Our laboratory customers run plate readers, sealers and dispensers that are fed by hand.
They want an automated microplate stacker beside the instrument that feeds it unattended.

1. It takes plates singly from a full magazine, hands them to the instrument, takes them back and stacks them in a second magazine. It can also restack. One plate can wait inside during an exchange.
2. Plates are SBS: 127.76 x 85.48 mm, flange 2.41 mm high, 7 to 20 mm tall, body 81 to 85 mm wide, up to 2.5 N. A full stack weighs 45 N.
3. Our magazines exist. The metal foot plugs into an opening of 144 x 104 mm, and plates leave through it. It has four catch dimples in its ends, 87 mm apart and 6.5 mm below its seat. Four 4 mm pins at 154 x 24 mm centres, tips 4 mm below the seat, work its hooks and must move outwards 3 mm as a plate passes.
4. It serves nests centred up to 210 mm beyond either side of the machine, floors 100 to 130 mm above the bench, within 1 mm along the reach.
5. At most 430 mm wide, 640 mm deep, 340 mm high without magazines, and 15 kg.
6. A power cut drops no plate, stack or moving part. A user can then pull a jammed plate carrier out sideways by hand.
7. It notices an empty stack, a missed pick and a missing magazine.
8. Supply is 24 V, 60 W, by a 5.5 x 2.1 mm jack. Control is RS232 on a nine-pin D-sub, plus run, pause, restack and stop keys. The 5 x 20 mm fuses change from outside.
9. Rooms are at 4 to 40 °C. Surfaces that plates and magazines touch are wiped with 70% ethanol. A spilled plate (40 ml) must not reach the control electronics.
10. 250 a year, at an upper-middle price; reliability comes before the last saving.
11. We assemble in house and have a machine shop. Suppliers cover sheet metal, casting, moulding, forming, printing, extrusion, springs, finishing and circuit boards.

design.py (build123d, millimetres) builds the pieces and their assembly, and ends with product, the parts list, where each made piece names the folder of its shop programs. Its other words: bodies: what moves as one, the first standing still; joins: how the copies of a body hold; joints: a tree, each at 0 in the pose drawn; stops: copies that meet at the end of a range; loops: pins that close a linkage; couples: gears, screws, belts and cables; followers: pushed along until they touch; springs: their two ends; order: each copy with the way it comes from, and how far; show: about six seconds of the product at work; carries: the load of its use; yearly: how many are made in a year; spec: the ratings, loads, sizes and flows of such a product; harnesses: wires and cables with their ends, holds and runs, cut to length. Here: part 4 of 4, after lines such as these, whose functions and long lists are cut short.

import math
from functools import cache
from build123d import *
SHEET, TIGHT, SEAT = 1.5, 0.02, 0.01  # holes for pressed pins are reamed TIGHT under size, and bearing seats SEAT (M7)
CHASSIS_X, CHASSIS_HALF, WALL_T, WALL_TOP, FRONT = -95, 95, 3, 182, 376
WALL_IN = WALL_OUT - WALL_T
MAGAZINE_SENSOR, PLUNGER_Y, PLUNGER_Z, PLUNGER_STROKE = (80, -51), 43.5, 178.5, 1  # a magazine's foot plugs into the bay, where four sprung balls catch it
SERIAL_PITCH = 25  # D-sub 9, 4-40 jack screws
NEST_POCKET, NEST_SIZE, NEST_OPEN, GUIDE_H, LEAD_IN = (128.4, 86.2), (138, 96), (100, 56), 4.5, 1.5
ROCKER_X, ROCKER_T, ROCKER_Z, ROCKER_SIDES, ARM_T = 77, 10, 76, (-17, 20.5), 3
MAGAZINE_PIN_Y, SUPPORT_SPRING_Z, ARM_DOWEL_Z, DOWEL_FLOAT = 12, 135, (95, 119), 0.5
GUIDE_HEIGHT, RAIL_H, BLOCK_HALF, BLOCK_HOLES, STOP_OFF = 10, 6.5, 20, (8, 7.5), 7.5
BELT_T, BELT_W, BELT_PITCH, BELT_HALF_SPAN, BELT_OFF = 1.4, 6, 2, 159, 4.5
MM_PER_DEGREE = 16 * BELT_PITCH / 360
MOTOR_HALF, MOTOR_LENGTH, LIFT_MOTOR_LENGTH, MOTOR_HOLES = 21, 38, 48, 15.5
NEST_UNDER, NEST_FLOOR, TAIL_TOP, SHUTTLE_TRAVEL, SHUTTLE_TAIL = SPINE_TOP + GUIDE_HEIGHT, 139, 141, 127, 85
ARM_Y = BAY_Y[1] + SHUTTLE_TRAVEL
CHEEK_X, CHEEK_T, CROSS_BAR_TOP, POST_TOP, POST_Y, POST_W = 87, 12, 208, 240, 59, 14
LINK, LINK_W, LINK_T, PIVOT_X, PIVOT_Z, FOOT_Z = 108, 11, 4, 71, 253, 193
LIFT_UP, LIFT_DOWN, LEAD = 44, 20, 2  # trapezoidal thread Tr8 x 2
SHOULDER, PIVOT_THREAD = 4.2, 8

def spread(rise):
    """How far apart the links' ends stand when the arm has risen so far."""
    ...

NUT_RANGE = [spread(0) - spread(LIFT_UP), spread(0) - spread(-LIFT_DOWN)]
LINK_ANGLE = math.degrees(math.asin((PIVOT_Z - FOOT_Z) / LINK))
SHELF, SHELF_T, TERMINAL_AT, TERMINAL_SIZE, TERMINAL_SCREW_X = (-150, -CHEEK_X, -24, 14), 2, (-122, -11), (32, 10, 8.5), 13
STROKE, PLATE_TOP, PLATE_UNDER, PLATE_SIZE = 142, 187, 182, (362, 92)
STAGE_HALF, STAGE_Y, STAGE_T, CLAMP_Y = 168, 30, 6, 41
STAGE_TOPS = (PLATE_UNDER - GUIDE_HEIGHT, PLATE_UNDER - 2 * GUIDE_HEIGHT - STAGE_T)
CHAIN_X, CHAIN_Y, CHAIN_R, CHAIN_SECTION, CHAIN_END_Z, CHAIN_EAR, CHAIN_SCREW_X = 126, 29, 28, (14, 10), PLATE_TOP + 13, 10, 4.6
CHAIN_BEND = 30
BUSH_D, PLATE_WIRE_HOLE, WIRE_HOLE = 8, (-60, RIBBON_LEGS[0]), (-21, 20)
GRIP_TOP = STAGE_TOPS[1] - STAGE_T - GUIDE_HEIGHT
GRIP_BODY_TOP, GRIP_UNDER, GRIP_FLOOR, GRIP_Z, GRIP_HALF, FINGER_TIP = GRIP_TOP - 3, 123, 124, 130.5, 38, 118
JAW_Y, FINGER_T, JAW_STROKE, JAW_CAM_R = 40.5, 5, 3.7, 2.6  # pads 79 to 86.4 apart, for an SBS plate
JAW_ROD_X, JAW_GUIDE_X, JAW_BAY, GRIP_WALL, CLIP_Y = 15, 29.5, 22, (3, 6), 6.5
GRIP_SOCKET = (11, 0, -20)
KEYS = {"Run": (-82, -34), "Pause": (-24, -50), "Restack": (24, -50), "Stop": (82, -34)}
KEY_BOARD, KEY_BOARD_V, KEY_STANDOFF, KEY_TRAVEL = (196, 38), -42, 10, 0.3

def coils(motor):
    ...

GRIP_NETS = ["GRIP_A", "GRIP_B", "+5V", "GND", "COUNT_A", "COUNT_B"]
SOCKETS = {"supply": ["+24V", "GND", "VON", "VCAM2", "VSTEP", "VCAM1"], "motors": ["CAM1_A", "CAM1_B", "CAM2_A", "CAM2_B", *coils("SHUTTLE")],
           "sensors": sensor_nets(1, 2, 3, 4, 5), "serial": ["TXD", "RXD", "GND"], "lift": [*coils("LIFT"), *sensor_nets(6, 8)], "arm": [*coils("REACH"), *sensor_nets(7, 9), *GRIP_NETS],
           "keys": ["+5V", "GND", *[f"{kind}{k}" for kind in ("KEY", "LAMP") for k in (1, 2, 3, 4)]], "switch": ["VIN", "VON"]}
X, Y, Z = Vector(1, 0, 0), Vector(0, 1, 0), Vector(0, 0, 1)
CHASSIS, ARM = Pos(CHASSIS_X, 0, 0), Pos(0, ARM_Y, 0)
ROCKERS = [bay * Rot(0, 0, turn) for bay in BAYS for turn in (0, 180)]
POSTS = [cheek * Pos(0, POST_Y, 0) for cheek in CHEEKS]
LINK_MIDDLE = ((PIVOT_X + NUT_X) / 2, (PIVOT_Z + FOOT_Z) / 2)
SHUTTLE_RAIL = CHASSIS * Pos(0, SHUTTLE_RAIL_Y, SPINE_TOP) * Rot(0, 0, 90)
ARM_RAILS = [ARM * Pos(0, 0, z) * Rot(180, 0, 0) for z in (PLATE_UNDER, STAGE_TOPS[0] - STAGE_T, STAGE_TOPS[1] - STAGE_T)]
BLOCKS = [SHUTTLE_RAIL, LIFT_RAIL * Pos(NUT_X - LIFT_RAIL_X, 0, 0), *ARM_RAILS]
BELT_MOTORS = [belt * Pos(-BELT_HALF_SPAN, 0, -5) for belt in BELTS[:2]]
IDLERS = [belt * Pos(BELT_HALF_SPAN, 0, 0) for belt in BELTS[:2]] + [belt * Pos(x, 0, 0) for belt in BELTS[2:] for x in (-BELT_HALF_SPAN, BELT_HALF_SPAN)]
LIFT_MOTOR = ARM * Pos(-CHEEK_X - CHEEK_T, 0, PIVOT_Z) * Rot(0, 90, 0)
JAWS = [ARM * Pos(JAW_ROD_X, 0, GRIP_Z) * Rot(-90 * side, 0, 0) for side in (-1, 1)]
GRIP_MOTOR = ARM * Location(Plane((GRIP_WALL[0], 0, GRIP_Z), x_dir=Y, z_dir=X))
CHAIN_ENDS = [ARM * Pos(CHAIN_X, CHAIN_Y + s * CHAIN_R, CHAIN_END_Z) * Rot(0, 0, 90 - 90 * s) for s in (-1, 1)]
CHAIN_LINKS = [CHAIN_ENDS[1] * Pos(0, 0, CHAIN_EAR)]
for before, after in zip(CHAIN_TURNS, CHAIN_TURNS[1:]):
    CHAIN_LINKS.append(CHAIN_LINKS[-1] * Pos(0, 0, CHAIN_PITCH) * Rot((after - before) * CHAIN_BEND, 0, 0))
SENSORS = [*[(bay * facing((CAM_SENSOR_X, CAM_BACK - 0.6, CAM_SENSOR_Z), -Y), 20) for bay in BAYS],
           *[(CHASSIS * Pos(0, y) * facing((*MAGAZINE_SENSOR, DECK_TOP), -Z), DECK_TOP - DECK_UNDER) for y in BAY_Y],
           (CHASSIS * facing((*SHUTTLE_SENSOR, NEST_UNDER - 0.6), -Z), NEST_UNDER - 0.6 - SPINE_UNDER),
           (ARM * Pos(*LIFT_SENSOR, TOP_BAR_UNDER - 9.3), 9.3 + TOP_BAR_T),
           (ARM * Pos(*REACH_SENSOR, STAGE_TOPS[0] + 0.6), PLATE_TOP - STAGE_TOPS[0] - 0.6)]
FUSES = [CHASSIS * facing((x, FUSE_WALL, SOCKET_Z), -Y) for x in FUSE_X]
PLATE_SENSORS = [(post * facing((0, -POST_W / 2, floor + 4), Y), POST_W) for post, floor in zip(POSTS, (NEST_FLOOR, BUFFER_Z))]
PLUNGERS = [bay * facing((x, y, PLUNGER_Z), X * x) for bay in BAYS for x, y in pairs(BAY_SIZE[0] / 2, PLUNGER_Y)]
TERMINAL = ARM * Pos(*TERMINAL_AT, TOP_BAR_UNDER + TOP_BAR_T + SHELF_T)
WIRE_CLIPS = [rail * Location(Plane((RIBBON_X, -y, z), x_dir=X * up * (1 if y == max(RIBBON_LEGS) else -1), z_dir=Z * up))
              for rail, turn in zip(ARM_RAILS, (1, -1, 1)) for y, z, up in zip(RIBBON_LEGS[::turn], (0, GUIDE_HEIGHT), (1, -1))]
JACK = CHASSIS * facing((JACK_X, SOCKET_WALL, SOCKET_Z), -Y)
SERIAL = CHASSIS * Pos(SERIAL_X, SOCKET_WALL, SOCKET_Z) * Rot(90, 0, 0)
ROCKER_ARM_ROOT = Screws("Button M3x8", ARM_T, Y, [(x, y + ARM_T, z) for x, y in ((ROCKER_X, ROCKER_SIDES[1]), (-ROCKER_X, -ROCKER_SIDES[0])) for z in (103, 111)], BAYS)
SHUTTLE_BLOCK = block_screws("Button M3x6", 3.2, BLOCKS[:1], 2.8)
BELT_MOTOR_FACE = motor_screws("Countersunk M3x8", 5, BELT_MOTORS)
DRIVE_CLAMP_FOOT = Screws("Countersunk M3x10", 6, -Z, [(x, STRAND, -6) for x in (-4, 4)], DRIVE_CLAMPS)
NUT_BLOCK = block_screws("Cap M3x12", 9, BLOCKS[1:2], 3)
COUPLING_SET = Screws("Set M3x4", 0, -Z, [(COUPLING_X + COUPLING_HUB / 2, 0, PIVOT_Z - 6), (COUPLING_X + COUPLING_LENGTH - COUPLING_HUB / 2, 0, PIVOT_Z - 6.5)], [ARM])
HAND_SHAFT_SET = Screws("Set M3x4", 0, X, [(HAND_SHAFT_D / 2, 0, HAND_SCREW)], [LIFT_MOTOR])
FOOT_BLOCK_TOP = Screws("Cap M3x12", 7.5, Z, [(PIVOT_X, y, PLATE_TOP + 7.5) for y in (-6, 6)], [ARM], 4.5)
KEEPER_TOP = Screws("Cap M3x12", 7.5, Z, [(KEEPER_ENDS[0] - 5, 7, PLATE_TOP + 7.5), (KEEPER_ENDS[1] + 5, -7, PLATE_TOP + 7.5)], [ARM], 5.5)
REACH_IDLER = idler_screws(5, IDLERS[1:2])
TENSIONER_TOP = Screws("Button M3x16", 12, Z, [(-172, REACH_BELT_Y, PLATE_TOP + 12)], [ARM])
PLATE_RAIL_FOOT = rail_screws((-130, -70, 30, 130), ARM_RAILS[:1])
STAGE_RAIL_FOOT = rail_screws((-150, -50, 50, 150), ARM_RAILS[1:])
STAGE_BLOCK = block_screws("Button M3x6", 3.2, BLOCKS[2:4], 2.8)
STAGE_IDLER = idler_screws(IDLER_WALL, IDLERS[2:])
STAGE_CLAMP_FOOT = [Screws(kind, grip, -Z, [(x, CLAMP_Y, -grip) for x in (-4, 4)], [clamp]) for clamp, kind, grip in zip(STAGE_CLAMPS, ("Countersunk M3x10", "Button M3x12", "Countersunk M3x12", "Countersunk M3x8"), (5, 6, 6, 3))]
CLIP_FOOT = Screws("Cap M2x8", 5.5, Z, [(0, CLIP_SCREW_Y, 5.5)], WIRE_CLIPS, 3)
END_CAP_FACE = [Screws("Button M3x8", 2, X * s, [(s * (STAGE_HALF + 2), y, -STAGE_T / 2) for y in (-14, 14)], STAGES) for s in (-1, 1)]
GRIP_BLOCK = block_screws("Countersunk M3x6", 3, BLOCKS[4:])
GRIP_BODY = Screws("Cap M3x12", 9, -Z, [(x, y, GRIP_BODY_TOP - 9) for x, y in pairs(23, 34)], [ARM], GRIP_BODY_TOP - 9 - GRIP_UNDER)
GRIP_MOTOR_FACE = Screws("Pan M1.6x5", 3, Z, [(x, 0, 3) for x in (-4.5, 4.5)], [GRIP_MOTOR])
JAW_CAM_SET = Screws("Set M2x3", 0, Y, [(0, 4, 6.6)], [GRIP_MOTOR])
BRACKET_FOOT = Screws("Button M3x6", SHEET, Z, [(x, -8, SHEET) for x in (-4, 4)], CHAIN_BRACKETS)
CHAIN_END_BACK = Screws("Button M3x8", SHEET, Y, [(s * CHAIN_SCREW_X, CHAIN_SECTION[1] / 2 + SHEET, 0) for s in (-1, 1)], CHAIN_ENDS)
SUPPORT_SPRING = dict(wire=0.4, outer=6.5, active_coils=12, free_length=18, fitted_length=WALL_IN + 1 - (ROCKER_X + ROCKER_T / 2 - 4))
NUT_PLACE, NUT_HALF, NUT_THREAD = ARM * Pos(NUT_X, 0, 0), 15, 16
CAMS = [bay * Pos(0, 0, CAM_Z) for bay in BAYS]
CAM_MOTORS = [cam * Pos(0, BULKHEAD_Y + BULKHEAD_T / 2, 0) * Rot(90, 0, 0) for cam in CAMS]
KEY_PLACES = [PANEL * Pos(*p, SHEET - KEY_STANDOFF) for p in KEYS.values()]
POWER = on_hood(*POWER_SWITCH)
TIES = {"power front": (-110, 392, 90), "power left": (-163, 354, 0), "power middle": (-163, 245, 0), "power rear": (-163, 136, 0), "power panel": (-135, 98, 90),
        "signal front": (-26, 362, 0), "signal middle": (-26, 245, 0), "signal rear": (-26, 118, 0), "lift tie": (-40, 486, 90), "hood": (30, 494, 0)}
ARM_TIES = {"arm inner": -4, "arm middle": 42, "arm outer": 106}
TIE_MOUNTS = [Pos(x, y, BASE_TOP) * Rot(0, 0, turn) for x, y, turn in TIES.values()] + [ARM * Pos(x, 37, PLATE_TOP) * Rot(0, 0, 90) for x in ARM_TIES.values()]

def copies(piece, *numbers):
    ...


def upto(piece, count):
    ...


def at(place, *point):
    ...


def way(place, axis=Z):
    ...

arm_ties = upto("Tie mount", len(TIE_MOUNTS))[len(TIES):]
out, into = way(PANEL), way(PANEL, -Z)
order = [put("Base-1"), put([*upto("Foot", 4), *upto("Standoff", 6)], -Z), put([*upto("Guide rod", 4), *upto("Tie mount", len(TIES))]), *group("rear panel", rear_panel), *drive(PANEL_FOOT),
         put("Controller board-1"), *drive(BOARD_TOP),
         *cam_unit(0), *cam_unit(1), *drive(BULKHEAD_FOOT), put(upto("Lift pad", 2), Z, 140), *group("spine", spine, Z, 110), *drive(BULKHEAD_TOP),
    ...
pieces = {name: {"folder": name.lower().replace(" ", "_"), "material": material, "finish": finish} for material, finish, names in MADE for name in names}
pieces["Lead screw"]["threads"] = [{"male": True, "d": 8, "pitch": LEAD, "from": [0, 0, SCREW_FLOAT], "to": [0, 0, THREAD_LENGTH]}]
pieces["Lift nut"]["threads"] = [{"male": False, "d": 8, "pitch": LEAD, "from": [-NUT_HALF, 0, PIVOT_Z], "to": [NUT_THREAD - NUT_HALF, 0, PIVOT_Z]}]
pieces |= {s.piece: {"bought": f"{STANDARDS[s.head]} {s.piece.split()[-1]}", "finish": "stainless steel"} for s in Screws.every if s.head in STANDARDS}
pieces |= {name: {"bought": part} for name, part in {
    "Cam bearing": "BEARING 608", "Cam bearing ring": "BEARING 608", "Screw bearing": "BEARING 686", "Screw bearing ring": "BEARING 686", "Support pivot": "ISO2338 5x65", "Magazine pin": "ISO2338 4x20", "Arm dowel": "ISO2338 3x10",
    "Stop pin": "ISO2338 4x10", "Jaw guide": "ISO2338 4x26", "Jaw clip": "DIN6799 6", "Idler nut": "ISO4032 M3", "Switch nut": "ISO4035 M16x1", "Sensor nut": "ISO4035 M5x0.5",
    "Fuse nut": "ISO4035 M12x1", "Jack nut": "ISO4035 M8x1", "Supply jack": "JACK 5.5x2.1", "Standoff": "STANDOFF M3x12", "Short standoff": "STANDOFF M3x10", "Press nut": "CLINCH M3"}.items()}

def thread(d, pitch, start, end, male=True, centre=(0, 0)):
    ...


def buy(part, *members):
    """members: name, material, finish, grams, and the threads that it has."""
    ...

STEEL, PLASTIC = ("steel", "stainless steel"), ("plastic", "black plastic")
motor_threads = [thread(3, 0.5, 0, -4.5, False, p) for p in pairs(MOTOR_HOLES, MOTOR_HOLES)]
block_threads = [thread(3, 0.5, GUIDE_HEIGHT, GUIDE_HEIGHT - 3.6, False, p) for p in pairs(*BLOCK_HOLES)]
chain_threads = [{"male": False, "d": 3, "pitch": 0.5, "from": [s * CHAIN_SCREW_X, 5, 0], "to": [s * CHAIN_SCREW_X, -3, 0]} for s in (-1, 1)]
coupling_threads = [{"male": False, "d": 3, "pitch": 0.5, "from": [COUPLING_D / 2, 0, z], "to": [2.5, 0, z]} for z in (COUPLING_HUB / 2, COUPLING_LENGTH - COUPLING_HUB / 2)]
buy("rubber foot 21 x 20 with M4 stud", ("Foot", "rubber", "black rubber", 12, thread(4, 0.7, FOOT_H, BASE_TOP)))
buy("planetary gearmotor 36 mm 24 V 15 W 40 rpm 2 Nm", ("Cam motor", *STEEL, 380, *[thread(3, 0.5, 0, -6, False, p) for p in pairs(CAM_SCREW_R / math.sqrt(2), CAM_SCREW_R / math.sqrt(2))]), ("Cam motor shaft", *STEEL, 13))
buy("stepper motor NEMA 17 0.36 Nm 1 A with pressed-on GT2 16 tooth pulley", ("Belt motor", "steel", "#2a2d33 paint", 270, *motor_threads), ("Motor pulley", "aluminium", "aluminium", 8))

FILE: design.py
buy("stepper motor NEMA 17 x 48, 0.55 Nm 1.5 A, double shaft 5 x 16 and 5 x 15", ("Lift motor", "steel", "#2a2d33 paint", 350, *motor_threads), ("Lift motor shaft", *STEEL, 16))
buy("Oldham coupling 15 x 16, bores 5 and 6, 1.6 Nm", ("Coupling", "aluminium", "aluminium", 6, *coupling_threads))
buy("feed-through terminal block 4-way, pitch 5, 6 A", ("Terminal block", *PLASTIC, 6))
buy("ball plunger M6 x 14 with locking patch, 19 to 28 N", ("Plunger", *STEEL, 2, thread(6, 1, 0, 14)), ("Plunger ball", "hardened steel", "stainless steel", 0.2))
buy("ultra-low-head socket screw M3x20", ("Low-head screw M3x20", *STEEL, 1.2, thread(3, 0.5, 0, -20)))
buy("gearmotor N20 24 V 1 W 30 rpm 0.25 Nm with 5 V Hall encoder", ("Grip motor", "steel", "brass", 12, *[thread(1.6, 0.35, 0, -2.6, False, (x, 0)) for x in (-4.5, 4.5)]), ("Grip motor shaft", *STEEL, 1))
for unit, length in (("Shuttle", 294), ("Lift", 80), ("Arm", 320)):
    buy(f"linear guide MGN9H x {length}", (f"{unit} rail", *STEEL, round(0.38 * length)), (f"{unit} block", *STEEL, 26, *block_threads))
buy("GT2 idler pulley 16 teeth, 13 x 8.5, with ball bearings and shim", ("Idler hub", *STEEL, 2), ("Idler", "aluminium", "aluminium", 3))
buy("toothed belt GT2 x 6, cut to 668", ("Belt", "rubber PU", "#c9ccd0 plastic", 7))
buy("hardened ground shaft 6 x 105, chamfered", ("Guide rod", *STEEL, 23))
buy("hardened dowel pin ISO 8734 2 x 8", ("Cam stop", "hardened steel", "stainless steel", 0.2))
for name, length in (("Pivot screw", PIVOT_THREAD), ("Middle screw", LINK_T)):
    buy(f"shoulder screw 5 x {SHOULDER} M4 x {length} with locking patch", (name, *STEEL, 2.5, thread(4, 0.7, 0, -length)))
buy("inductive sensor M5 x 25, 1 mm on all metals, 24 V, NPN open collector", ("Sensor", *STEEL, 4, thread(5, 0.5, 0, 25)))
buy("diffuse optical sensor M5 x 35, range 20 mm, 24 V, NPN open collector", ("Plate sensor", *STEEL, 5, thread(5, 0.5, 0, 35)))
buy("panel fuse holder with 5 x 20 fuse, F 1 A for a cam motor or F 2 A for the steppers", ("Fuse holder", *PLASTIC, 7, thread(12, 1, 0, -12)), ("Fuse cap", *PLASTIC, 3))
buy("latching push switch 16 mm 24 V 5 A", ("Power switch", *PLASTIC, 10, thread(16, 1, 0, -14)), ("Power button", *PLASTIC, 2))
buy("tactile switch 12 x 12 with round cap, 2.5 N", ("Key switch", *PLASTIC, 1), *[(f"{key} key", "plastic", f"{colour} plastic", 0.5) for key, colour in zip(KEYS, ("green", "yellow", "blue", "red"))])
buy("D-sub 9 socket with solder cups", ("Serial socket", *STEEL, 7, *[thread(2.85, 0.635, -SHEET, -SHEET - 4, False, (s * SERIAL_PITCH / 2, 0)) for s in (-1, 1)]))
buy("D-sub jack screw 4-40", ("Jack screw", "brass", "nickel", 1, thread(2.85, 0.635, 0, -5), thread(2.85, 0.635, 4.8, 0.8, False)))
buy("moulded D-sub 9 cable plug", ("Serial plug", "plastic", "#d6d2c0 plastic", 18))
buy("D-sub thumb screw 4-40", ("Thumb screw", "steel", "#d6d2c0 plastic", 2, thread(2.85, 0.635, 1.5, 6)))
buy("energy chain 7 x 11 R28 with end connectors", ("Chain link", *PLASTIC, 0.6), ("Moving chain end", *PLASTIC, 1.5, *chain_threads), ("Fixed chain end", *PLASTIC, 1.5, *chain_threads))
buy("adhesive cable tie mount 12.5", ("Tie mount", "plastic", "white plastic", 0.4))
for name, panel in (("Plate", 5), ("Stage", STAGE_T), ("Gripper", 3)):
    buy(f"nylon snap bush {BUSH_D} x {panel}", (f"{name} bush", *PLASTIC, 0.1))

bodies = {"frame": ["Base-1"],
          "shuttle": ["Shuttle nest-1", "Shuttle block-1", "Drive clamp-1", *SHUTTLE_BLOCK.names, *DRIVE_CLAMP_FOOT.of(0)],
          "shuttle motor": ["Motor pulley-1"], "reach motor": ["Motor pulley-2"], **{f"idler {k}": [f"Idler-{k}"] for k in range(1, 7)},
          "lead screw": ["Lead screw-1", "Coupling-1", "Lift motor shaft-1", "Hand shaft-1", *upto("Screw bearing ring", 2), *COUPLING_SET.names, *HAND_SHAFT_SET.names],
          "nut": ["Lift nut-1", "Lift block-1", *NUT_BLOCK.names, *copies("Pivot screw", 3, 4)],
          "inner links": [*upto("Inner link", 2), *upto("Middle screw", 2)], "outer links": upto("Outer link", 2), "slider": ["Slider-1", *copies("Pivot screw", 7, 8)],
          "arm": ["Arm plate-1", "Foot block-1", "Keeper-1", "Tensioner-1", "Plate bracket-1", "Moving chain end-1", *CHAIN_END_BACK.of(0), "Belt motor-2", "Idler hub-2", "Belt-2", "Arm rail-1", "Stage clamp-1", "Sensor-7", "Sensor nut-7", "Wire clip-1", "Plate bush-1",
                  *arm_ties, *copies("Stop pin", 3, 4), *copies("Pivot screw", 5, 6), *FOOT_BLOCK_TOP.names, *KEEPER_TOP.names, *TENSIONER_TOP.names, *REACH_IDLER.names,
                  *BRACKET_FOOT.of(0), *BELT_MOTOR_FACE.of(1), *PLATE_RAIL_FOOT.names, *STAGE_CLAMP_FOOT[0].names, *CLIP_FOOT.of(0)],
          "gripper": ["Gripper plate-1", "Gripper body-1", "Arm block-3", "Stage clamp-4", "Grip motor-1", "Cam stop-1", "Wire clip-6", "Gripper bush-1", *upto("Jaw spring", 2), *GRIP_BLOCK.names, *GRIP_BODY.names, *GRIP_MOTOR_FACE.names,
                      *STAGE_CLAMP_FOOT[3].names, *CLIP_FOOT.of(5)],
          **{f"chain {k + 1}": [f"Chain link-{k + 1}"] for k in range(len(CHAIN_LINKS))}, "jaw cam": ["Jaw cam-1", "Grip motor shaft-1", *JAW_CAM_SET.names], "power button": ["Power button-1"],
          **{f"{key.lower()} key": [f"{key} key-1"] for key in KEYS}, **{f"fuse cap {n}": [f"Fuse cap-{n}"] for n in (1, 2, 3)}, **{f"catch {k + 1}": [f"Plunger ball-{k + 1}"] for k in range(len(PLUNGERS))}}
for k, n in enumerate((1, 2)):
    bodies[f"cam {n}"] = [f"{piece}-{n}" for piece in ("Cam", "Cam journal", "Cam motor shaft", "Cam bearing ring")]
    bodies[f"pad {n}"] = [f"Lift pad-{n}"]
    bodies[f"jaw {n}"] = [f"{piece}-{n}" for piece in ("Finger", "Finger pad", "Jaw rod", "Jaw guide", "Jaw clip")]
    bodies[f"stage {n}"] = [f"Stage-{n}", f"Arm block-{n}", f"Arm rail-{n + 1}", f"Belt-{n + 2}", f"Stage clamp-{3 - k}", f"Stage bush-{n}", *copies("Idler hub", 2 * n + 1, 2 * n + 2), *copies("End cap", 2 * n - 1, 2 * n),
                            *copies("Stop pin", 2 * n + 3, 2 * n + 4), *copies("Wire clip", 2 * n, 2 * n + 1), *STAGE_BLOCK.of(k), *STAGE_RAIL_FOOT.of(k), *STAGE_IDLER.of(2 * k), *STAGE_IDLER.of(2 * k + 1),
                            *END_CAP_FACE[0].of(k), *END_CAP_FACE[1].of(k), *STAGE_CLAMP_FOOT[2 - k].names, *CLIP_FOOT.of(2 * n - 1), *CLIP_FOOT.of(2 * n), *copies("Idler nut", 2 * n, 2 * n + 1)]
bodies["stage 1"] += ["Drive clamp-2", *DRIVE_CLAMP_FOOT.of(1)]
for k in range(4):
    bodies[f"support {k + 1}"] = [f"Stack support-{k + 1}", f"Support arm-{k + 1}", *copies("Magazine pin", 2 * k + 1, 2 * k + 2), *copies("Arm dowel", 2 * k + 1, 2 * k + 2), *ROCKER_ARM_ROOT.names[2 * k:2 * k + 2]]

pressed = [*[(rod_, "Base-1") for rod_ in (*upto("Guide rod", 4), *upto("Standoff", 6))], *[(f"Short standoff-{k}", "Key panel-1" if k < 6 else "Rear panel-1") for k in range(1, 8)],
           *[(f"{pin}-{k + 1}", f"Stack support-{k // 2 + 1}") for pin in ("Magazine pin", "Arm dowel") for k in range(8)], *[(f"Support pivot-{k + 1}", f"Bulkhead-{k // 2 * 2 + j}") for k in range(4) for j in (1, 2)],
           *[(f"Stop pin-{k + 1}", ("Spine-1", "Arm plate-1", "Stage-1", "Stage-2")[k // 2]) for k in range(8)], ("Cam stop-1", "Gripper body-1"),
           *[(nut, "Rear panel-1") for nut in upto("Press nut", 4)]]
for n in (1, 2):
    pressed += [(f"Cam journal-{n}", f"Cam-{n}"), (f"Cam journal-{n}", f"Cam bearing ring-{n}"), (f"Cam bearing-{n}", f"Bulkhead-{n + 1}"), (f"Screw bearing-{n}", f"Screw block-{n}"),
                ("Lead screw-1", f"Screw bearing ring-{n}"), (f"Jaw rod-{n}", f"Finger-{n}"), (f"Jaw guide-{n}", f"Finger-{n}")]
glued = [("Window-1", "Hood-1"), ("Key panel-1", "Hood-1"), *[(f"Finger pad-{n}", f"Finger-{n}") for n in (1, 2)], *[(f"Tie mount-{k + 1}", "Base-1" if k < len(TIES) else "Arm plate-1") for k in range(len(TIE_MOUNTS))]]
# Set screws and the screws of idlers, clamps and support arms also take threadlocker
joins = [*[[*pair, "press"] for pair in pressed], *[[*pair, "glue"] for pair in glued], *[[f"Key switch-{k}", "Key board-1", "solder"] for k in range(1, 5)],
         ["Plate bush-1", "Arm plate-1", "snap"], ["Gripper bush-1", "Gripper plate-1", "snap"], *[[f"Stage bush-{n}", f"Stage-{n}", "snap"] for n in (1, 2)]]


def joint(name, kind, on, point, axis, span=None, moves=None, **more):
    return {"name": name, "type": kind, "on": on, "moves": moves or name, "at": point, "axis": list(axis), **({"range": span} if span else {}), **more}


def screw_turn(rise):
    """Degrees of the lead screw that raise the arm so far."""
    return (spread(rise) - spread(0)) / LEAD * 360


def tilt(rise):
    return math.degrees(math.asin((PIVOT_Z - FOOT_Z - rise) / LINK)) - LINK_ANGLE


RAISED, LIFT_ENDS = {"lift": screw_turn(LIFT_UP)}, (-LIFT_DOWN, LIFT_UP)
joints = [joint("lift", "hinge", "frame", at(ARM, 0, 0, PIVOT_Z), X, [screw_turn(v) for v in LIFT_ENDS], "lead screw"),
          joint("nut", "slide", "frame", at(BLOCKS[1], 0, 0, 5), X, NUT_RANGE),
          joint("inner links", "hinge", "frame", at(ARM, PIVOT_X, 0, PIVOT_Z), Y, [-tilt(v) for v in LIFT_ENDS]),
          joint("outer links", "hinge", "inner links", at(ARM, LINK_MIDDLE[0], 0, LINK_MIDDLE[1]), -Y, [-2 * tilt(v) for v in LIFT_ENDS]),
          joint("arm", "hinge", "outer links", at(ARM, PIVOT_X, 0, FOOT_Z), Y, [-tilt(v) for v in LIFT_ENDS]),
          joint("slider", "slide", "arm", at(NUT_PLACE, 0, 0, FOOT_Z), X, NUT_RANGE),
          # Nothing but the controller keeps shuttle and arm apart; they run with the arm anywhere clear of the plate, not only at its top
          joint("shuttle motor", "hinge", "frame", at(BELT_MOTORS[0], 0, 0, 0), -Z, [s * SHUTTLE_TRAVEL / MM_PER_DEGREE for s in (-1, 1)], after=RAISED),
          joint("shuttle", "slide", "frame", at(SHUTTLE_RAIL, 0, 0, 5), Y, [-SHUTTLE_TRAVEL, SHUTTLE_TRAVEL], after=RAISED),
          joint("reach motor", "hinge", "arm", at(BELT_MOTORS[1], 0, 0, 0), Z, [s * STROKE / MM_PER_DEGREE for s in (-1, 1)], after=RAISED),
          *[joint(name, "slide", on, at(rail, 0, 0, 5), X, [-STROKE, STROKE], after=RAISED) for name, on, rail in zip(("stage 1", "stage 2", "gripper"), ("arm", "stage 1", "stage 2"), ARM_RAILS)],
          *[joint(f"idler {k + 1}", "hinge", on, at(IDLERS[k], 0, 0, BELT_OFF), axis) for k, (on, axis) in enumerate([("frame", -Z), ("arm", Z)] + [("stage 1", -Y)] * 2 + [("stage 2", -Y)] * 2)],
          *[joint(f"chain {k + 1}", "hinge", f"chain {k}" if k else "frame", at(link, 0, 0, 0), X, [-CHAIN_BEND, CHAIN_BEND], limp=True) for k, link in enumerate(CHAIN_LINKS)],
          joint("grip", "hinge", "gripper", at(GRIP_MOTOR, 0, 0, 0), -X, [0, 90], "jaw cam"),
          *[joint(f"jaw {k + 1}", "slide", "gripper", at(jaw, 0, 0, 30), way(jaw), [0, JAW_STROKE]) for k, jaw in enumerate(JAWS)],
          *[joint(f"cam {k + 1}", "hinge", "frame", at(cam, 0, 0, 0), way(cam, Y)) for k, cam in enumerate(CAMS)],
          *[joint(f"pad {k + 1}", "slide", "frame", at(cam, 0, 0, 0), Z, [0, 34]) for k, cam in enumerate(CAMS)],
          *[joint(f"support {k + 1}", "hinge", "frame", at(rocker, ROCKER_X, 0, ROCKER_Z), way(rocker, Y), [0, 2]) for k, rocker in enumerate(ROCKERS)],
          *[joint(f"{key.lower()} key", "slide", "frame", at(place, 0, 0, 3), into, [0, KEY_TRAVEL]) for key, place in zip(KEYS, KEY_PLACES)],
          joint("power button", "slide", "frame", at(POWER, 0, 0, 0), way(POWER, -Z), [0, 2.5]),
          *[joint(f"catch {k + 1}", "slide", "frame", at(place, 0, 0, 1), way(place), [0, PLUNGER_STROKE]) for k, place in enumerate(PLUNGERS)],
          # A fuse cap comes out only after its quarter turn; the bayonet and the fuse are inside the bought holder
          *[joint(f"fuse cap {k + 1}", "turn-slide", "frame", at(fuse, 0, 0, 0), -Y, {"slide": [0, 26], "turn": [0, 90]}, comes_out=True) for k, fuse in enumerate(FUSES)]]


def belted(follows, driver, between, belt, ratio=None):
    return {"follows": follows, "drive": driver, "between": between, "belt": f"Belt-{belt}", **({"ratio": ratio} if ratio else {})}


couples = [{"follows": "nut", "drive": "lift", "ratio": -LEAD / 360, "between": ["Lift nut-1", "Lead screw-1"]},
           belted("idler 1", "shuttle motor", ["Idler-1", "Motor pulley-1"], 1), belted("shuttle", "shuttle motor", ["Drive clamp-1", "Motor pulley-1"], 1, MM_PER_DEGREE),
           belted("idler 2", "reach motor", ["Idler-2", "Motor pulley-2"], 2), belted("stage 1", "reach motor", ["Drive clamp-2", "Motor pulley-2"], 2, MM_PER_DEGREE),
           belted("idler 3", "stage 1", ["Idler-3", "Stage clamp-1"], 3, 1 / MM_PER_DEGREE), belted("idler 4", "idler 3", ["Idler-4", "Idler-3"], 3), belted("stage 2", "idler 3", ["Stage clamp-2", "Idler-3"], 3, MM_PER_DEGREE),
           belted("idler 5", "stage 2", ["Idler-5", "Stage clamp-3"], 4, 1 / MM_PER_DEGREE), belted("idler 6", "idler 5", ["Idler-6", "Idler-5"], 4), belted("gripper", "idler 5", ["Stage clamp-4", "Idler-5"], 4, MM_PER_DEGREE)]
stops = [{"joint": "nut", "at": NUT_RANGE[0], "between": ["Lift block-1", "Screw block-1"]}, {"joint": "nut", "at": NUT_RANGE[1], "between": ["Slider-1", "Keeper-1"]},
         *[{"joint": "shuttle", "at": s * SHUTTLE_TRAVEL, "between": ["Shuttle block-1", f"Stop pin-{k + 1}"]} for k, s in enumerate((-1, 1))],
         *[{"joint": name, "at": s * STROKE, "between": [f"Arm block-{k + 1}", f"Stop pin-{2 * k + j + 3}"]} for k, name in enumerate(("stage 1", "stage 2", "gripper")) for j, s in enumerate((-1, 1))],
         *[{"joint": "grip", "at": angle, "between": ["Jaw cam-1", "Cam stop-1"]} for angle in (0, 90)]]


def socket(name):
    return {"board": "Controller board-1", "ref": f"J{list(SOCKETS).index(name) + 1}"}


def terminals(copy, by, place, point, out, row=X, pitch=1.2):
    return {"on": copy, "by": by, "at": at(place, *point), "out": way(place, out), "row": way(place, row), "pitch": pitch}


def sensor_leads(*numbers):
    backs = [*[(f"Sensor-{k}", place, 25) for k, (place, _) in enumerate(SENSORS, 1)], *[(f"Plate sensor-{k}", place, 35) for k, (place, _) in enumerate(PLATE_SENSORS, 1)]]
    return {f"sensor {k}": terminals(copy, "lead", place, (0, 0, length), Z, pitch=1) for k, (copy, place, length) in enumerate(backs, 1) if k in numbers}


def ties(*names):
    places = dict(zip([*TIES, *ARM_TIES], enumerate(TIE_MOUNTS, 1)))
    return {name: {"tie": f"Tie mount-{places[name][0]}", "at": at(places[name][1], 0, 0, 5.6 if name in ARM_TIES else 7), "along": way(places[name][1], Y)} for name in names}


def post_ties(k, *heights):
    return {f"post {z}": {"tie": f"Post-{k + 1}", "at": at(POSTS[k], (2 * k - 1) * (CHEEK_T / 2 + 2.5), 0, z), "along": list(Z)} for z in heights}

def fork(x, y, z, along):
    return {"at": [x, y, z], "along": list(along)}


def wires(plug, size, amps, *ends, first=1):
    """From the socket's pins in turn to these (end, colours); an end's pins are 1, 2, ..."""
    far = [(f"{end}.{pin}", colour) for end, colours in ends for pin, colour in enumerate(colours.split(), 1)]
    return [[net, f"{plug}.{pin}", to, f"{size} {colour}", amps] for pin, (net, (to, colour)) in enumerate(zip(SOCKETS[plug][first - 1:], far), first)]


def link(out, mate):
    """One half of the plug pair on the arm plate at which the gripper's cable parts."""
    return {"by": "PicoBlade 6", "at": at(ARM, PLATE_WIRE_HOLE[0], 29, PLATE_TOP + 5), "out": list(out), "row": list(X), "body": "arm", "mates": mate}


def rolling(k):
    (x, upper, z), (_, lower, _) = CLIPPED[2 * k + 1], CLIPPED[2 * k + 2]
    return {"via": [f"clip {2 * k + 1}", 196, [x + 87, upper, z], [x + 94, (upper + lower) / 2, z], [x + 87, lower, z], f"clip {2 * k + 2}"], "cover": "bonded"}


def grip_wires(start, first_pin, end):
    return [[net, f"{start}.{first_pin + k}", f"{end}.{k + 1}", f"AWG30 flex {colour}", 0.05] for k, (net, colour) in enumerate(zip(GRIP_NETS, "red white blue black yellow green".split()))]


CLIPPED = {k: at(clip, 0, 0, GUIDE_HEIGHT / 2) for k, clip in enumerate(WIRE_CLIPS, 1)}
PAIR, STEPPER, LIFT_LEADS, THREE_WIRE = "red black", "black green red blue", "red yellow white blue", "brown blue black"
harnesses = [
    {"name": "Power", "after": "@spine",
     "ends": {"supply": socket("supply"), "motors": socket("motors"), "jack": terminals("Supply jack-1", "solder", JACK, (0, 0, -13), -Z, pitch=3.5),
              **{f"fuse {k}": terminals(f"Fuse holder-{k}", "solder", fuse, (0, 0, -36), -Z, pitch=6.5) for k, fuse in enumerate(FUSES, 1)},
              **{f"cam {k}": terminals(f"Cam motor-{k}", "lead", motor, (17.5, 0, -77), X, Z, 1.6) for k, motor in enumerate(CAM_MOTORS, 1)},
              "shuttle": terminals("Belt motor-1", "lead", BELT_MOTORS[0], (0, MOTOR_HALF, -34), Y, X, 1.6)},
     "holds": {**ties("power panel", "power rear", "power middle", "power left", "power front"), "fuses": fork(-110, 92, 33, -X), "rear": fork(-161, 116, 33, Y), "front": fork(-55, 410, 50, X)},
     "runs": [*[[f"fuse {k}", mm, "fuses"] for k, mm in ((1, 46), (2, 50), (3, 65))], ["fuses", 28, "power panel", 35, "rear", 22, "power rear", 112, "power middle", 112, "power left", 75, "power front", 65, "front"],
              ["jack", 60, "rear"], ["cam 1", 85, "rear"], ["shuttle", 130, "rear"], ["front", 55, "supply"], ["front", 70, "motors"], ["front", 33, "cam 2"]],
     "wires": [*wires("supply", "AWG22", 2, ("jack", PAIR), ("fuse 1", "orange")), *[["VON", f"fuse {k}.1", f"fuse {k + 1}.1", "AWG22 orange", 2] for k in (1, 2)],
               *[[SOCKETS["supply"][k + 2], f"supply.{k + 3}", f"fuse {k}.2", "AWG22 yellow", amps] for k, amps in enumerate((1, 2, 1), 1)], *wires("motors", "AWG24", 1, ("cam 1", PAIR), ("cam 2", PAIR), ("shuttle", STEPPER))]},
    {"name": "Signals", "after": "@deck",
     "ends": {"sensors": socket("sensors"), "serial": socket("serial"), **sensor_leads(1, 2, 3, 4, 5),
              "port": {**terminals("Serial socket-1", "solder", SERIAL, (0, 0, -SHEET - 8), -Z), "pins": {str(k): at(SERIAL, 2.77 * (cup - 3), 1.4, -SHEET - 8) for k, cup in enumerate((3, 2, 5), 1)}}},
     "holds": {**ties("signal rear", "signal middle", "signal front"), "rear": fork(-26, 100, 32, Y), "bay 1": fork(-26, 138, 32, Y), "cams": fork(-50, 236, 33, X), "middle": fork(-26, 228, 32, Y),
               "bay 2": fork(-26, 266, 32, Y), "front": fork(4, 390, 50, X)},
     "runs": [["port", 50, "rear", 19, "signal rear", 21, "bay 1", 92, "middle", 18, "signal middle", 22, "bay 2", 98, "signal front", 55, "front"], ["sensor 5", 150, "rear"], ["sensor 3", 135, "bay 1"],
              ["sensor 1", 42, "cams"], ["sensor 2", 84, "cams"], ["cams", 27, "middle"], ["sensor 4", 135, "bay 2"], ["front", 31, "sensors"], ["front", 70, "serial"]],
     "wires": [*wires("sensors", "AWG26", 0.02, *[(f"sensor {k}", THREE_WIRE) for k in range(1, 6)]), *wires("serial", "AWG26", 0.01, ("port", "white grey black"))]},
    {"name": "Lift", "after": "@lift",
     "ends": {"lift": socket("lift"), "block": terminals("Terminal block-1", "screw", TERMINAL, (0, TERMINAL_SIZE[1] / 2, 3.5), Y, pitch=5), **sensor_leads(6, 8)},
     "holds": {**ties("lift tie"), **post_ties(0, 110, 225), "top": fork(-106, 474, 280, -Y)},
     "runs": [["lift", 90, "lift tie", 130, "post 110", 116, "post 225", 65, "top"], ["top", 50, "block"], ["top", 85, "sensor 6"], ["post 110", 60, "sensor 8"]],
     "wires": wires("lift", "AWG24", 1.5, ("block", LIFT_LEADS)) + wires("lift", "AWG26", 0.02, ("sensor 6", THREE_WIRE), ("sensor 8", THREE_WIRE), first=5)},
    {"name": "Lift motor leads", "after": "Terminal block-1",
     "ends": {"block": terminals("Terminal block-1", "screw", TERMINAL, (0, -TERMINAL_SIZE[1] / 2, 3.5), -Y, pitch=5), "motor": terminals("Lift motor-1", "lead", LIFT_MOTOR, (0, -MOTOR_HALF, 4 - LIFT_MOTOR_LENGTH), -Y)},
     "runs": [["block", 48, "motor"]],
     "wires": [[net, f"block.{k}", f"motor.{k}", f"AWG24 {colour}", 1.5] for k, (net, colour) in enumerate(zip(coils("LIFT"), LIFT_LEADS.split()), 1)]},
    {"name": "Arm", "after": "@chain",
     "ends": {"arm": {**socket("arm"), "fitted_in_place": True}, "motor": terminals("Belt motor-2", "lead", BELT_MOTORS[1], (0, MOTOR_HALF, -33), Y), **sensor_leads(7, 9), "link": link(Y, "Gripper.link")},
     "holds": {**post_ties(1, 70, 150), **ties(*ARM_TIES), **{f"{name} end": {"by": f"{name.title()} chain end-1", "at": at(end, 0, 0, 0), "along": list(Z)} for name, end in zip(("moving", "fixed"), CHAIN_ENDS)},
               "plate": fork(CHAIN_X, ARM_Y + 22, PLATE_TOP + 4, Y), "middle": fork(-42, ARM_Y + 40, PLATE_TOP + 6, -X)},
     "runs": [["arm", 60, "post 70", 81, "post 150", 60, "fixed end"], ["post 70", 60, "sensor 9"], {"via": ["fixed end", 151, "moving end"], "chain": True},
              ["moving end", 30, "plate", 27, "arm outer", 65, "arm middle", 47, "arm inner", 39, "middle"], ["plate", 55, "motor"], ["middle", 44, "sensor 7"], ["middle", 23, "link"]],
     "wires": [*wires("arm", "AWG26 flex", 1, ("motor", STEPPER)), *wires("arm", "AWG26 flex", 0.02, ("sensor 7", THREE_WIRE), ("sensor 9", THREE_WIRE), first=5), *grip_wires("arm", 11, "link")]},
    # It is laid under each clip as the arm is built up, is parted into its wires at the bushes, and gets its lower plug last.
    {"name": "Gripper", "after": "@gripper plate",
     "ends": {"link": link(-Y, "Arm.link"), "grip": {**terminals("Grip motor-1", "JST SH 6", GRIP_MOTOR, GRIP_SOCKET, Z, Y, 1), "fitted_in_place": True}},
     "holds": {**{f"clip {k}": {"by": f"Wire clip-{k}", "at": spot, "along": list(X), "row": list(Z)} for k, spot in CLIPPED.items()},
               **{f"split {k}": fork(x - 5, y, z, X) for k, (x, y, z) in CLIPPED.items()}},
     "runs": [*[rolling(k) for k in range(3)], *[{"via": [f"clip {k}", 5, f"split {k}"], "cover": "bonded"} for k in CLIPPED],
              ["link", 71, at(ARM, *PLATE_WIRE_HOLE, PLATE_UNDER + 2), "split 1"], *[[f"split {k}", 28, at(ARM, *WIRE_HOLE, z - STAGE_T / 2), f"split {k + 1}"] for k, z in zip((2, 4), STAGE_TOPS)],
              ["split 6", 48, at(ARM, *WIRE_HOLE, GRIP_TOP - 1.5), at(ARM, -8, WIRE_HOLE[1], GRIP_Z), "grip"]],
     "wires": grip_wires("link", 1, "grip")},
    {"name": "Hood", "after": "Guard-1",
     "ends": {"keys": socket("keys"), "switch": socket("switch"), "panel": {"board": "Key board-1", "ref": "J1"}, "button": terminals("Power switch-1", "spade 2.8", POWER, (0, 0, -28), -Z, pitch=6.5)},
     "holds": {**ties("hood"), "board": fork(30, 478, 45, Y), "chin": fork(28, 512, 45, Z)},
     "runs": [["keys", 42, "board"], ["switch", 38, "board"], ["board", 24, "hood", 26, "chin"], ["chin", 130, "panel"], ["chin", 185, "button"]],
     "wires": [*wires("keys", "AWG26", 0.05, ("panel", "red black" + " grey" * 8)), *wires("switch", "AWG22", 2, ("button", "red orange"))]},
    {"name": "Serial cable",
     "ends": {"plug": {"on": "Serial socket-1", "drawn": "Serial plug-1", "by": "D-sub 9", "at": at(SERIAL, 0, 0, 50), "out": list(-Y)}, "instrument": {"by": "open", "at": [-54, 146, 178], "out": [0.7, -0.2, 0.7]}},
     "runs": [["plug", 338, [-20, -24, 60], [-6, -25, 92], [9, -11, 126], [19, 17, 157], [21, 55, 181], [9, 100, 197], [-17, 128, 202], "instrument"]],
     "cables": [{"kind": "serial cable white", "d": 5, "from": "plug", "to": "instrument", "amps": 0.01}]}]


def reach(x):
    """Degrees of the reach motor that bring the gripper to x."""
    return x / 3 / MM_PER_DEGREE


def press(act, name, grip, place, height, travel, newtons, by):
    return {"act": act, "joint": name, "from": 0, "to": travel, "grip": grip, "at": at(place, 0, 0, height), "hold": "Base-1", "by": [by],
            "curve": [[0, 0.3 * newtons], [0.6 * travel, newtons], [0.9 * travel, 0.6 * newtons], [travel, 1.2 * newtons]], "source": "worked"}


acts = [press("switch on", "power button", "Power button-1", POWER, 4, 2.5, 5, "a bought latch and its spring"),
        {"act": "plate in nest", "mate": "SBS plate", "from": 10, "to": 0, "hold": "Buffer nest-1", "by": ["weight", "lead-ins"], "curve": [[10, 0.6], [GUIDE_H, 1], [0, 1]], "source": "worked"},
        press("key press", "run key", "Run key-1", KEY_PLACES[0], 12, KEY_TRAVEL, 2.5, "the bought switch's dome"),
        # All three slides run together, so the hand goes three times this way
        {"act": "pull the unpowered arm out", "joint": "gripper", "from": 0, "to": STROKE, "grip": "Gripper body-1", "at": at(ARM, GRIP_HALF, 30, GRIP_Z), "hold": "Base-1",
         "by": ["motor detent", "grease"], "curve": [[0, 3], [5, 2.5], [STROKE, 2.5]], "source": "worked"},
        *[{"act": f"undo fuse cap {n}", "joint": f"fuse cap {n}.turn", "from": 0, "to": 90, "grip": f"Fuse cap-{n}", "at": at(fuse, 0, 0, 10), "hold": "Base-1",
           "by": ["a bought bayonet and its spring"], "curve": [[0, 60], [15, 100], [30, 50], [90, 30]], "source": "worked"} for n, fuse in enumerate(FUSES, 1)]]

SHUTTLE_END = SHUTTLE_TRAVEL / MM_PER_DEGREE
product = {
    "name": "Automated microplate stacker", "yearly": 250, "pieces": pieces, "bodies": bodies, "joins": joins, "joints": joints, "couples": couples, "stops": stops, "order": order, "harnesses": harnesses,
    "loops": [{"between": ["outer links", "nut"], "at": at(NUT_PLACE, 0, 0, PIVOT_Z), "axis": list(Y)}, {"between": ["inner links", "slider"], "at": at(NUT_PLACE, 0, 0, FOOT_Z), "axis": list(Y)},
              {"between": [f"chain {len(CHAIN_LINKS)}", "arm"], "at": at(CHAIN_ENDS[0], 0, 0, CHAIN_EAR), "axis": list(X)}],
    "followers": [*[{"joint": f"pad {n}", "between": [f"Lift pad-{n}", f"Cam-{n}"], "toward": -1} for n in (1, 2)],
                  *[{"joint": f"support {k + 1}", "between": [f"Support arm-{k + 1}", f"Cam-{k // 2 + 1}"], "toward": -1} for k in range(4)],
                  *[{"joint": f"jaw {n}", "between": [f"Jaw rod-{n}", "Jaw cam-1"], "toward": -1} for n in (1, 2)]],
    "springs": [*[{"copy": f"Support spring-{k + 1}", "from": ["frame", at(rocker, WALL_IN + 1, 0, SUPPORT_SPRING_Z)], "to": [f"support {k + 1}", at(rocker, WALL_IN + 1 - SUPPORT_SPRING["fitted_length"], 0, SUPPORT_SPRING_Z)]} for k, rocker in enumerate(ROCKERS)],
                *[{"copy": f"Jaw spring-{k + 1}", "from": [f"jaw {k + 1}", at(jaw, 0, 0, CLIP_Y + 0.7)], "to": ["gripper", at(jaw, 0, 0, JAW_BAY)]} for k, jaw in enumerate(JAWS)]],
    "show": [{"move": {"cam 2": 360, **RAISED}, "seconds": 1.2}, {"move": {"shuttle motor": SHUTTLE_END, "reach motor": reach(CHASSIS_X), "grip": 90}, "seconds": 0.7},
             {"move": {"lift": screw_turn(31)}, "seconds": 0.3}, {"move": {"grip": 0}, "seconds": 0.2}, {"move": RAISED, "seconds": 0.3},
             {"move": {"reach motor": reach(3 * STROKE), "shuttle motor": -SHUTTLE_END}, "seconds": 1.2}, {"move": {"lift": screw_turn(-15)}, "seconds": 0.6}, {"move": {"grip": 90}, "seconds": 0.2},
             {"move": RAISED, "seconds": 0.6}, {"move": {"reach motor": 0, "cam 1": -360}, "seconds": 1.2}],
    "carries": [{"on": copies("Stack support", k, k + 1), "newtons": 50} for k in (1, 3)],
    "spec": {"size": [388, 579, 309], "grams": 13000, "volts": 24, "watts": 48, "range_c": [4, 40], "meets": ["water", "ethanol"],
             "mates": [["Shuttle nest-1", "SBS nest"], ["Buffer nest-1", "SBS nest"]],
             "work": [{"drive": "cam 2", "by": "motor", "out": "pad 2", "travel": 34, "newtons": 50, "rated": 2000},
                      {"drive": "lift", "by": "motor", "out": "nut", "travel": 34, "newtons": 200, "rated": 390},
                      {"drive": "grip", "by": "motor", "out": "jaw 1", "travel": JAW_STROKE, "newtons": 15, "rated": 250}],
             "loads": [{"on": "Gripper body-1", "newtons": 3, "way": [0, 0, -1]}, {"on": "Lift pad-2", "newtons": 50, "way": [0, 0, -1]}],
             "acts": acts},
}
